Fitters of vacuum lines need a short flexible link between a pump and its foreline, or between a valve and a chamber. It takes up thermal growth and small misalignment, keeps pump vibration out of the tool, and can be squeezed by hand so that a neighbouring fitting comes out. The product is a metal bellows hose with a KF40 flange at each end. It carries air, nitrogen, argon and dry exhaust. Hoses get laid on benches beside loose clamps, so the flexible part needs some protection.

We expect to sell 3,000 a year. The maker is a vacuum-fittings firm with machining, sheet and tube work, metal forming, brazing, several kinds of welding, cleaning and leak testing. It buys castings, forgings, rubber and plating.

Interface at both ends (ISO 2861 KF40): rim 55 mm across and 3.0 mm thick at its edge, back rising at 15°; recess 41.2 mm across and 2.5 mm deep. The centering ring enters 2 mm. The clamp has a 47 mm bore and reaches 6 mm behind the face. Behind the sloping back and its corner radius (up to 1 mm), the body is at most 44.5 mm across until 7 mm from the face.

| Need | Target or limit |
|---|---|
| Free length, to suit existing pipework | 150 ±3 mm |
| Clear bore | at least 34 mm |
| Outside diameter, between parallel lines | at most 65 mm |
| Mass | at most 300 g |
| Travel, each alone | 15 mm shorter, 10 mm longer, 20° bend, 5 mm sideways |
| Hand force to shorten 5 mm, vented | at most 80 N |
| Pull on each anchored port | at most 250 N |
| Pressure inside | 1e-8 mbar to 0.1 bar above atmosphere |
| Helium leak | below 1e-9 mbar l/s |
| Temperature, set by the O-rings | -20 to 150 °C |
| Life | 5,000 strokes of 15 mm |
| Factory cost | at most €35 |

**Design reasoning**

**1. What vacuum does to a hose that must stay soft**

The brief pulls two ways. The hose must yield to a hand, yet the atmosphere tries to close it whenever it is pumped down. Three cases govern:

- full vacuum, with the ports at either end of the travel;
- a 15 mm squeeze, repeated 5,000 times;
- a purge at 0.1 bar over atmosphere, when a long soft bellows can bow sideways (squirm).

The ports are anchored, so they can carry the vacuum pull. Tie rods between the flanges would relieve them, but rods that hold the ends apart would also block the squeeze by hand. I leave them out.

**2. Three pieces and two welds**

The layout is one bellows between two identical flanges. Each flange includes its own hub and guard, because a separate guard ring would add a joint at each end.

The main choice is the kind of bellows. A stack of thin discs, welded at alternate edges, gives long travel, but 23 folds need 46 discs and 45 seams before the flanges go on. Every seam is a possible leak, and the €35 aim will not carry them. Folds formed from one tube give enough travel, with one lengthwise seam in the tube and two end welds.

**3. Folds between a hand and a purge**

The bore is 38 mm, above the 34 mm asked, and runs straight through roots and necks. The crests are 56 mm across. That is 56/38 = 1.47 times the bore, just inside the 1.5 that I allow for forming in one operation.

The flanges are 12.6 mm long, which leaves 150 - 25.2 = 124.8 mm between them. I divide this into 24 pitches of 5.2 mm: 23 folds, plus half a pitch of straight neck at each end. Twelve folds of the same shape would nearly double the bending in each.

The ply is 0.15 mm. I estimate the spring rate at 3 N/mm, to be measured. Rate goes with the cube of thickness, so both neighbours can be checked:

- At 0.3 mm the rate is 8 × 3 = 24 N/mm, and a 5 mm squeeze takes 120 N. The limit is 80 N.
- At 0.1 mm the rate is about 0.9 N/mm. Squirm pressure is roughly 0.34π × rate / folded length = 0.34π × 0.9 / 119.6 = 0.008 N/mm², or 0.08 bar. The purge needs 0.1 bar.
- At 0.15 mm the squeeze takes 5 × 3 = 15 N, and squirm comes at about 0.27 bar. Thinning in forming may bring that down to about 0.2 bar.

**4. How far it may move**

I rate the hose at 20 mm shorter. Each fold then closes by 20/23 = 0.87 mm, out of a 2.45 mm gap between faces. Lengthening is rated at 12 mm, a tenth of the 119.6 mm of folds, which is the limit we work to for formed bellows.

Bending and sideways shift also open the folds on one side:

- A 20° bend opens the crest line by 0.349 × 28 = 9.8 mm.
- A 5 mm shift does the same at the ends as a stretch of 3 × 56 × 5 / 119.6 = 7.0 mm.

Both lie inside 12 mm. At 25°, the bend rating as it stands, the crest line opens 12.2 mm, just over the allowance. The rating must come down to 24°, which opens 11.7 mm. Moves made together share the travel.

**5. Pull on the ports**

The mean fold diameter is 47 mm. The pull is π/4 × 47² × 0.1013 = 176 N. Stretched by 12 mm, the bellows adds 12 × 3 = 36 N, making 212 N.

With one end loose, 176 N would try to close the hose by 176/3 = 59 mm, about three times its rating. Both ends must therefore be anchored.

**6. A weld that leaves no pocket in the vacuum**

If I weld the neck to the back of the flange, the long lap between them opens into the vacuum and leaks trapped gas for hours. That weld would also sit beside the first fold, where the ply bends.

So the neck runs 10.1 mm through the flange and ends flush with the recess floor. The weld is made there, from the vacuum side, and the lap behind it opens to the air. Bending in a thin tube fades over about √(19.1 × 0.15) = 1.7 mm, and the weld is 12.7 mm from the first fold. The 2 mm centering ring stops 0.5 mm short of the floor.

A 0.15 mm ply beside solid flange would burn before the flange melted. A relief 1 mm wide and 0.6 mm deep therefore leaves a lip 0.3 mm thick, which melts together with the neck's end. I choose a laser edge weld without filler, as it puts little heat into the ply.

The neck enters with 0.1 mm of play on diameter and is then roller-expanded tight, because a thin edge weld cannot bridge a gap.

**7. Room for the clamp, protection for the folds**

Behind the 15° back the flange narrows to a 44.5 mm waist, 1.25 mm clear of the clamp bore all round. A cone then flares to a collar 57 mm across. On a flat bench the straight hose rests on its collars, with the crests 0.5 mm clear, and the collar stands between a loose clamp and the end folds.

A full sleeve would protect better. In 1 mm steel, at 59 mm mean diameter and 120 mm long, it weighs π × 59 × 120 × 0.008 = 178 g. Added to the hose's 240 g, that breaks the 300 g limit. A thinner rigid sleeve would still block the bend: 20° carries the far folds about 0.349 × 119.6 / 2 = 21 mm sideways, and the 65 mm limit leaves no room for that.

**8. Metals and processes at 3,000 a year**

- **Flanges, 6,000 a year:** stainless steel 304L, turned from hollow bar. With solid bar the bore alone would turn 116 g into chips, for a flange of about 76 g. Sealing face, recess, seat and waist are cut in one chucking, so they run true to each other. The rear face and the mouth of the seat follow in soft jaws, and the weld relief is milled. The waist needs room for a grooving tool and 1 mm corner radii.
- **Bellows, 3,000 a year:** stainless steel 316L, annealed strip rolled and seam-welded into tube, then hydroformed. The process asks for round crests and roots, one even ply and an even pitch. The unformed tube ends become the necks.
- **Both:** low-carbon grades keep their corrosion resistance beside the welds. Surfaces stay bare, since plating or paint could give off gas.

**9. Bought parts**

Only hollow bar and strip are bought, besides caps and bags for packing. Centering rings, O-rings and clamps belong to the user's line.

**10. Order of assembly**

1. Wash and dry the three pieces.
2. Set the first flange in the fixture, collar outward, with a stop in its recess.
3. Slide a neck in until it meets the stop, flush with the weld lip.
4. Slide the second flange over the other neck, collar first, to a like stop.
5. Remove the stops and expand both necks through the recesses.
6. Fit copper chills in the bore, purge with argon, tack, and weld both seams all round.
7. Test with helium; check length and parallel faces.
8. Wash, dry, cap and bag.

**11. Check against the brief**

| Target | Verdict |
|---|---|
| KF40 interface | Met at both ends as drawn: rim 55 × 3.0, back 15°, recess 41.2 × 2.5, waist 44.5 to beyond 8 mm from the face. The waist is at its limit, so its tolerance must run only downward |
| Length 150 ±3 mm | Met at 150 nominal; each hose is measured |
| Bore 34 mm | Met, 38 |
| Outside 65 mm | Met, 57 at the collars |
| Mass 300 g | Met, 240 |
| Travel | Rated 20 shorter, 12 longer and 25° (to come down to 24°); 5 mm sideways is within the stretch allowance; all to be tested |
| Hand force 80 N | About 15 N estimated; to be tested |
| Port pull 250 N | 212 at full stretch with the estimated spring rate; to be tested |
| Vacuum, and 0.1 bar purge | To be tested; squirm estimated at 0.2 to 0.27 bar |
| Helium leak | To be tested on every hose |
| -20 to 150 °C | Met by both steels, which stay tough at -196 °C and serve beyond 400 °C; shape after a squeezed bake to be tested |
| 5,000 strokes | Rated 10,000; to be tested |
| Pump vibration kept out of the tool | Not shown; what the hose passes on at the pump's running speed must be worked out and measured |
| Protection of the folds | Ends only; open at mid-length |
| €35 | Not costed; material, work and testing must be added up before release. Served by formed folds, hollow bar, identical flanges and only two end welds |

Weak spots, still open or limiting the use:

- Under vacuum at the full 20 mm squeeze, I estimate 390 MPa in the folds. Forming hardens them, but a hose held there through a bake may take a slight set. The yield strength of the formed folds at 150 °C must be set against this; if it falls short, the rating drops to the 15 mm asked.
- The hose must not be twisted.
- The collars guard only the ends. A clamp dropped on mid-length can dent the ply, and a dented hose is replaced. A flexible guard over the folds, within 65 mm across and the 60 g left, isn't in the model yet and must be worked out.
- Wet chlorine would pit the thin ply, so the hose is for dry gas only.

design.py (build123d, millimetres) builds the pieces and their assembly, and ends with product, the parts list, where each made piece names the folder of its shop programs. Its other words: bodies: what moves as one, the first standing still; joins: how the copies of a body hold; joints: a tree, each at 0 in the pose drawn; holds_by: the pair that keeps a setting, or hand, or load; flexible: thin and springy; springs: their two ends; order: each copy with the way it comes from, and how far; show: about six seconds of the product at work; stands: false if it is held, hung or bolted down; mounted: what a wall, door or bench holds; set: formed after fitting; flexes: a piece that bends as the hinge; part_of: the larger machine; yearly: how many are made in a year; spec: the ratings, loads, sizes and flows of such a product; turn: leaves its place by turning.

FILE: design.py
from math import radians, tan

from build123d import *


LENGTH = 150  # face to face, unloaded
BORE_D = 38  # clear through necks and roots

# Flange: rim, back, recess and hub are KF40 to ISO 2861
RIM_D = 55
RIM_T = 3
BACK_ANGLE = 15
RECESS_D = 41.2
RECESS_DEPTH = 2.5
HUB_D = 44.5
FLANGE_L = 12.6
FLARE_ANGLE = 25
WAIST_R = 1
EDGE_BREAK = 0.2

# Collar: stands over the crests, and keeps clamp and bench off the folds
COLLAR_D = 57
COLLAR_W = 0.6

# Weld lip: a relief in the recess floor leaves it thin, so that it melts together with the neck's end
LIP_WALL = 0.3
RELIEF_W = 1
RELIEF_DEPTH = 0.6
MOUTH_R = 1  # leads the neck into its seat, and leaves no edge against the ply

# Bellows: hydroformed, with a straight neck at each end that lines the flange as far as the weld lip
FOLDS = 23
CREST_D = 56
PLY = 0.15
NECK_PLAY = 0.1  # the necks go in this much under their seats, and are drawn as expanded tight

# Rated travel of one flange against the other, each kind on its own
SQUEEZE = 20  # takes 60 N; under vacuum 390 MPa in the cold-formed folds and 25 MPa at the welds
STRETCH = 12
BEND_ANGLE = 25

SEAT_D = BORE_D + 2 * PLY
LIP_D = SEAT_D + 2 * LIP_WALL
COLLAR_START = FLANGE_L - COLLAR_W
HUB_START = RIM_T + (RIM_D - HUB_D) / 2 * tan(radians(BACK_ANGLE))
HUB_END = COLLAR_START - (COLLAR_D - HUB_D) / 2 * tan(radians(FLARE_ANGLE))
SEAT_L = FLANGE_L - RECESS_DEPTH
SPAN = LENGTH - 2 * FLANGE_L
PITCH = SPAN / (FOLDS + 1)  # half a pitch of each neck stands free between flange and first fold
FOLD_R = PITCH / 4
FOLD_WALL = (CREST_D - BORE_D) / 2 - PLY - 2 * FOLD_R
AXIS_Z = COLLAR_D / 2


def make_flange():
    """Sealing face on z = 0; behind the clamp's waist a cone flares out to the collar."""
    with BuildPart() as flange:
        with BuildSketch(Plane.XZ) as section:
            Polygon((SEAT_D / 2, 0), (RIM_D / 2, 0), (RIM_D / 2, RIM_T), (HUB_D / 2, HUB_START),
                    (HUB_D / 2, HUB_END), (COLLAR_D / 2, COLLAR_START), (COLLAR_D / 2, FLANGE_L),
                    (SEAT_D / 2, FLANGE_L), align=None)
            chamfer(section.vertices().group_by(Axis.X)[3].sort_by(Axis.Y)[-1], EDGE_BREAK)  # collar
            chamfer(section.vertices().group_by(Axis.X)[2], EDGE_BREAK)  # rim
            fillet(section.vertices().group_by(Axis.X)[1], WAIST_R)  # waist
            fillet(section.vertices().group_by(Axis.X)[0].sort_by(Axis.Y)[-1], MOUTH_R)  # mouth of the seat
        revolve(axis=Axis.Z)
        with Locations(-Plane.XY):  # recess for the centering ring
            CounterSinkHole(RECESS_D / 2, RECESS_D / 2 + EDGE_BREAK, RECESS_DEPTH, 90)
        with BuildSketch(Plane.XY.offset(RECESS_DEPTH)):  # relief round the weld lip
            Circle(LIP_D / 2 + RELIEF_W)
            Circle(LIP_D / 2, mode=Mode.SUBTRACT)
        extrude(amount=RELIEF_DEPTH, mode=Mode.SUBTRACT)
    return flange.part


def make_bellows():
    """One ply, laid on its inside line; the necks enter the flanges at z = 0 and z = SPAN."""
    with BuildPart() as bellows:
        with BuildSketch(Plane.XZ):
            with BuildLine():
                edge = Line((BORE_D / 2, -SEAT_L), (BORE_D / 2, PITCH / 2))  # neck
                for _ in range(FOLDS):
                    edge = JernArc(edge @ 1, (0, 1), FOLD_R + PLY / 2, -90)  # out of the root
                    edge = PolarLine(edge @ 1, FOLD_WALL, 0)
                    edge = JernArc(edge @ 1, (1, 0), FOLD_R - PLY / 2, 180)  # crest
                    edge = PolarLine(edge @ 1, FOLD_WALL, 180)
                    edge = JernArc(edge @ 1, (-1, 0), FOLD_R + PLY / 2, -90)  # into the root
                Line(edge @ 1, (BORE_D / 2, SPAN + SEAT_L))  # neck
                offset(amount=PLY, side=Side.RIGHT)
            make_face()
        revolve(axis=Axis.Z)
    return bellows.part


if __name__ == "__main__":
    flange, bellows = make_flange(), make_bellows()
    assembly = Compound(children=[
        Location((0, 0, AXIS_Z), (0, 90, 0)) * flange,  # Flange-1
        Location((FLANGE_L, 0, AXIS_Z), (0, 90, 0)) * bellows,  # Bellows-1
        Location((LENGTH, 0, AXIS_Z), (0, -90, 0)) * flange,  # Flange-2
    ])

product = {
    "name": "KF40 stainless bellows hose",
    "yearly": 3000,
    "part_of": "vacuum line",
    "stands": False,
    "mounted": ["Flange-1", "Flange-2"],  # both clamp to anchored ports: vacuum pulls them together with 176 N
    "pieces": {
        "Flange": {"folder": "flange", "material": "stainless steel 304L", "finish": "stainless"},
        "Bellows": {"folder": "bellows", "material": "stainless steel 316L", "finish": "stainless", "flexible": True,
                    "set": True},  # its necks are expanded in the flanges
    },
    # The bellows runs from one body to the other and moves with both
    "bodies": {"fixed end": ["Flange-1", "Bellows-1"], "free end": ["Flange-2"]},
    # Laser edge welds all round, without filler, from the vacuum side: each neck's end lies flush with its lip and
    # both melt down together. The lap behind the weld opens to the air; the centering ring stays 0.5 off the bead
    "joins": [["Bellows-1", "Flange-1", "weld"], ["Bellows-1", "Flange-2", "weld"]],
    "joints": [{"name": "flex", "type": "turn-slide", "on": "fixed end", "moves": "free end",
                "at": [LENGTH / 2, 0, AXIS_Z], "axis": [1, 0, 0], "about": [0, 0, 1],
                "range": {"slide": [-SQUEEZE, STRETCH], "turn": [-BEND_ANGLE, BEND_ANGLE]},
                "flexes": "Bellows-1", "holds_by": "load"}],
    "springs": [{"copy": "Bellows-1", "from": ["fixed end", [FLANGE_L, 0, AXIS_Z]],
                 "to": ["free end", [LENGTH - FLANGE_L, 0, AXIS_Z]]}],
    "order": [{"put": ["Flange-1"]},
              {"put": ["Bellows-1"], "from": [1, 0, 0], "travel": 30},
              {"put": ["Flange-2"], "from": [1, 0, 0], "travel": 30}],
    "show": [{"move": {"flex.slide": -SQUEEZE}, "seconds": 1},
             {"move": {"flex.slide": STRETCH}, "seconds": 1.2},
             {"move": {"flex.slide": 0}, "seconds": 0.6},
             {"move": {"flex.turn": BEND_ANGLE}, "seconds": 1},
             {"move": {"flex.turn": -BEND_ANGLE}, "seconds": 1.4},
             {"move": {"flex.turn": 0}, "seconds": 0.8}],
    "spec": {"size": [LENGTH, COLLAR_D, COLLAR_D], "grams": 240,
             "mates": [["Flange-1", "KF40 flange", [0, 0, AXIS_Z], [-1, 0, 0]],
                       ["Flange-2", "KF40 flange", [LENGTH, 0, AXIS_Z], [1, 0, 0]]],
             "vacuum": ["Flange-1", "Bellows-1", "Flange-2"], "mbar": 1e-8, "bake_c": 150, "range_c": [-20, 150],
             "leak_mbar_l_s": 1e-9,  # every hose is tested with helium after welding, before its last wash
             "strokes": 10000,
             # The 1 bar is the atmosphere, and presses from outside
             "flows": [{"of": "vacuum", "bar": 1, "in": [RIM_T, 0, AXIS_Z], "out": [LENGTH - RIM_T, 0, AXIS_Z],
                        "bore": BORE_D}]},
}
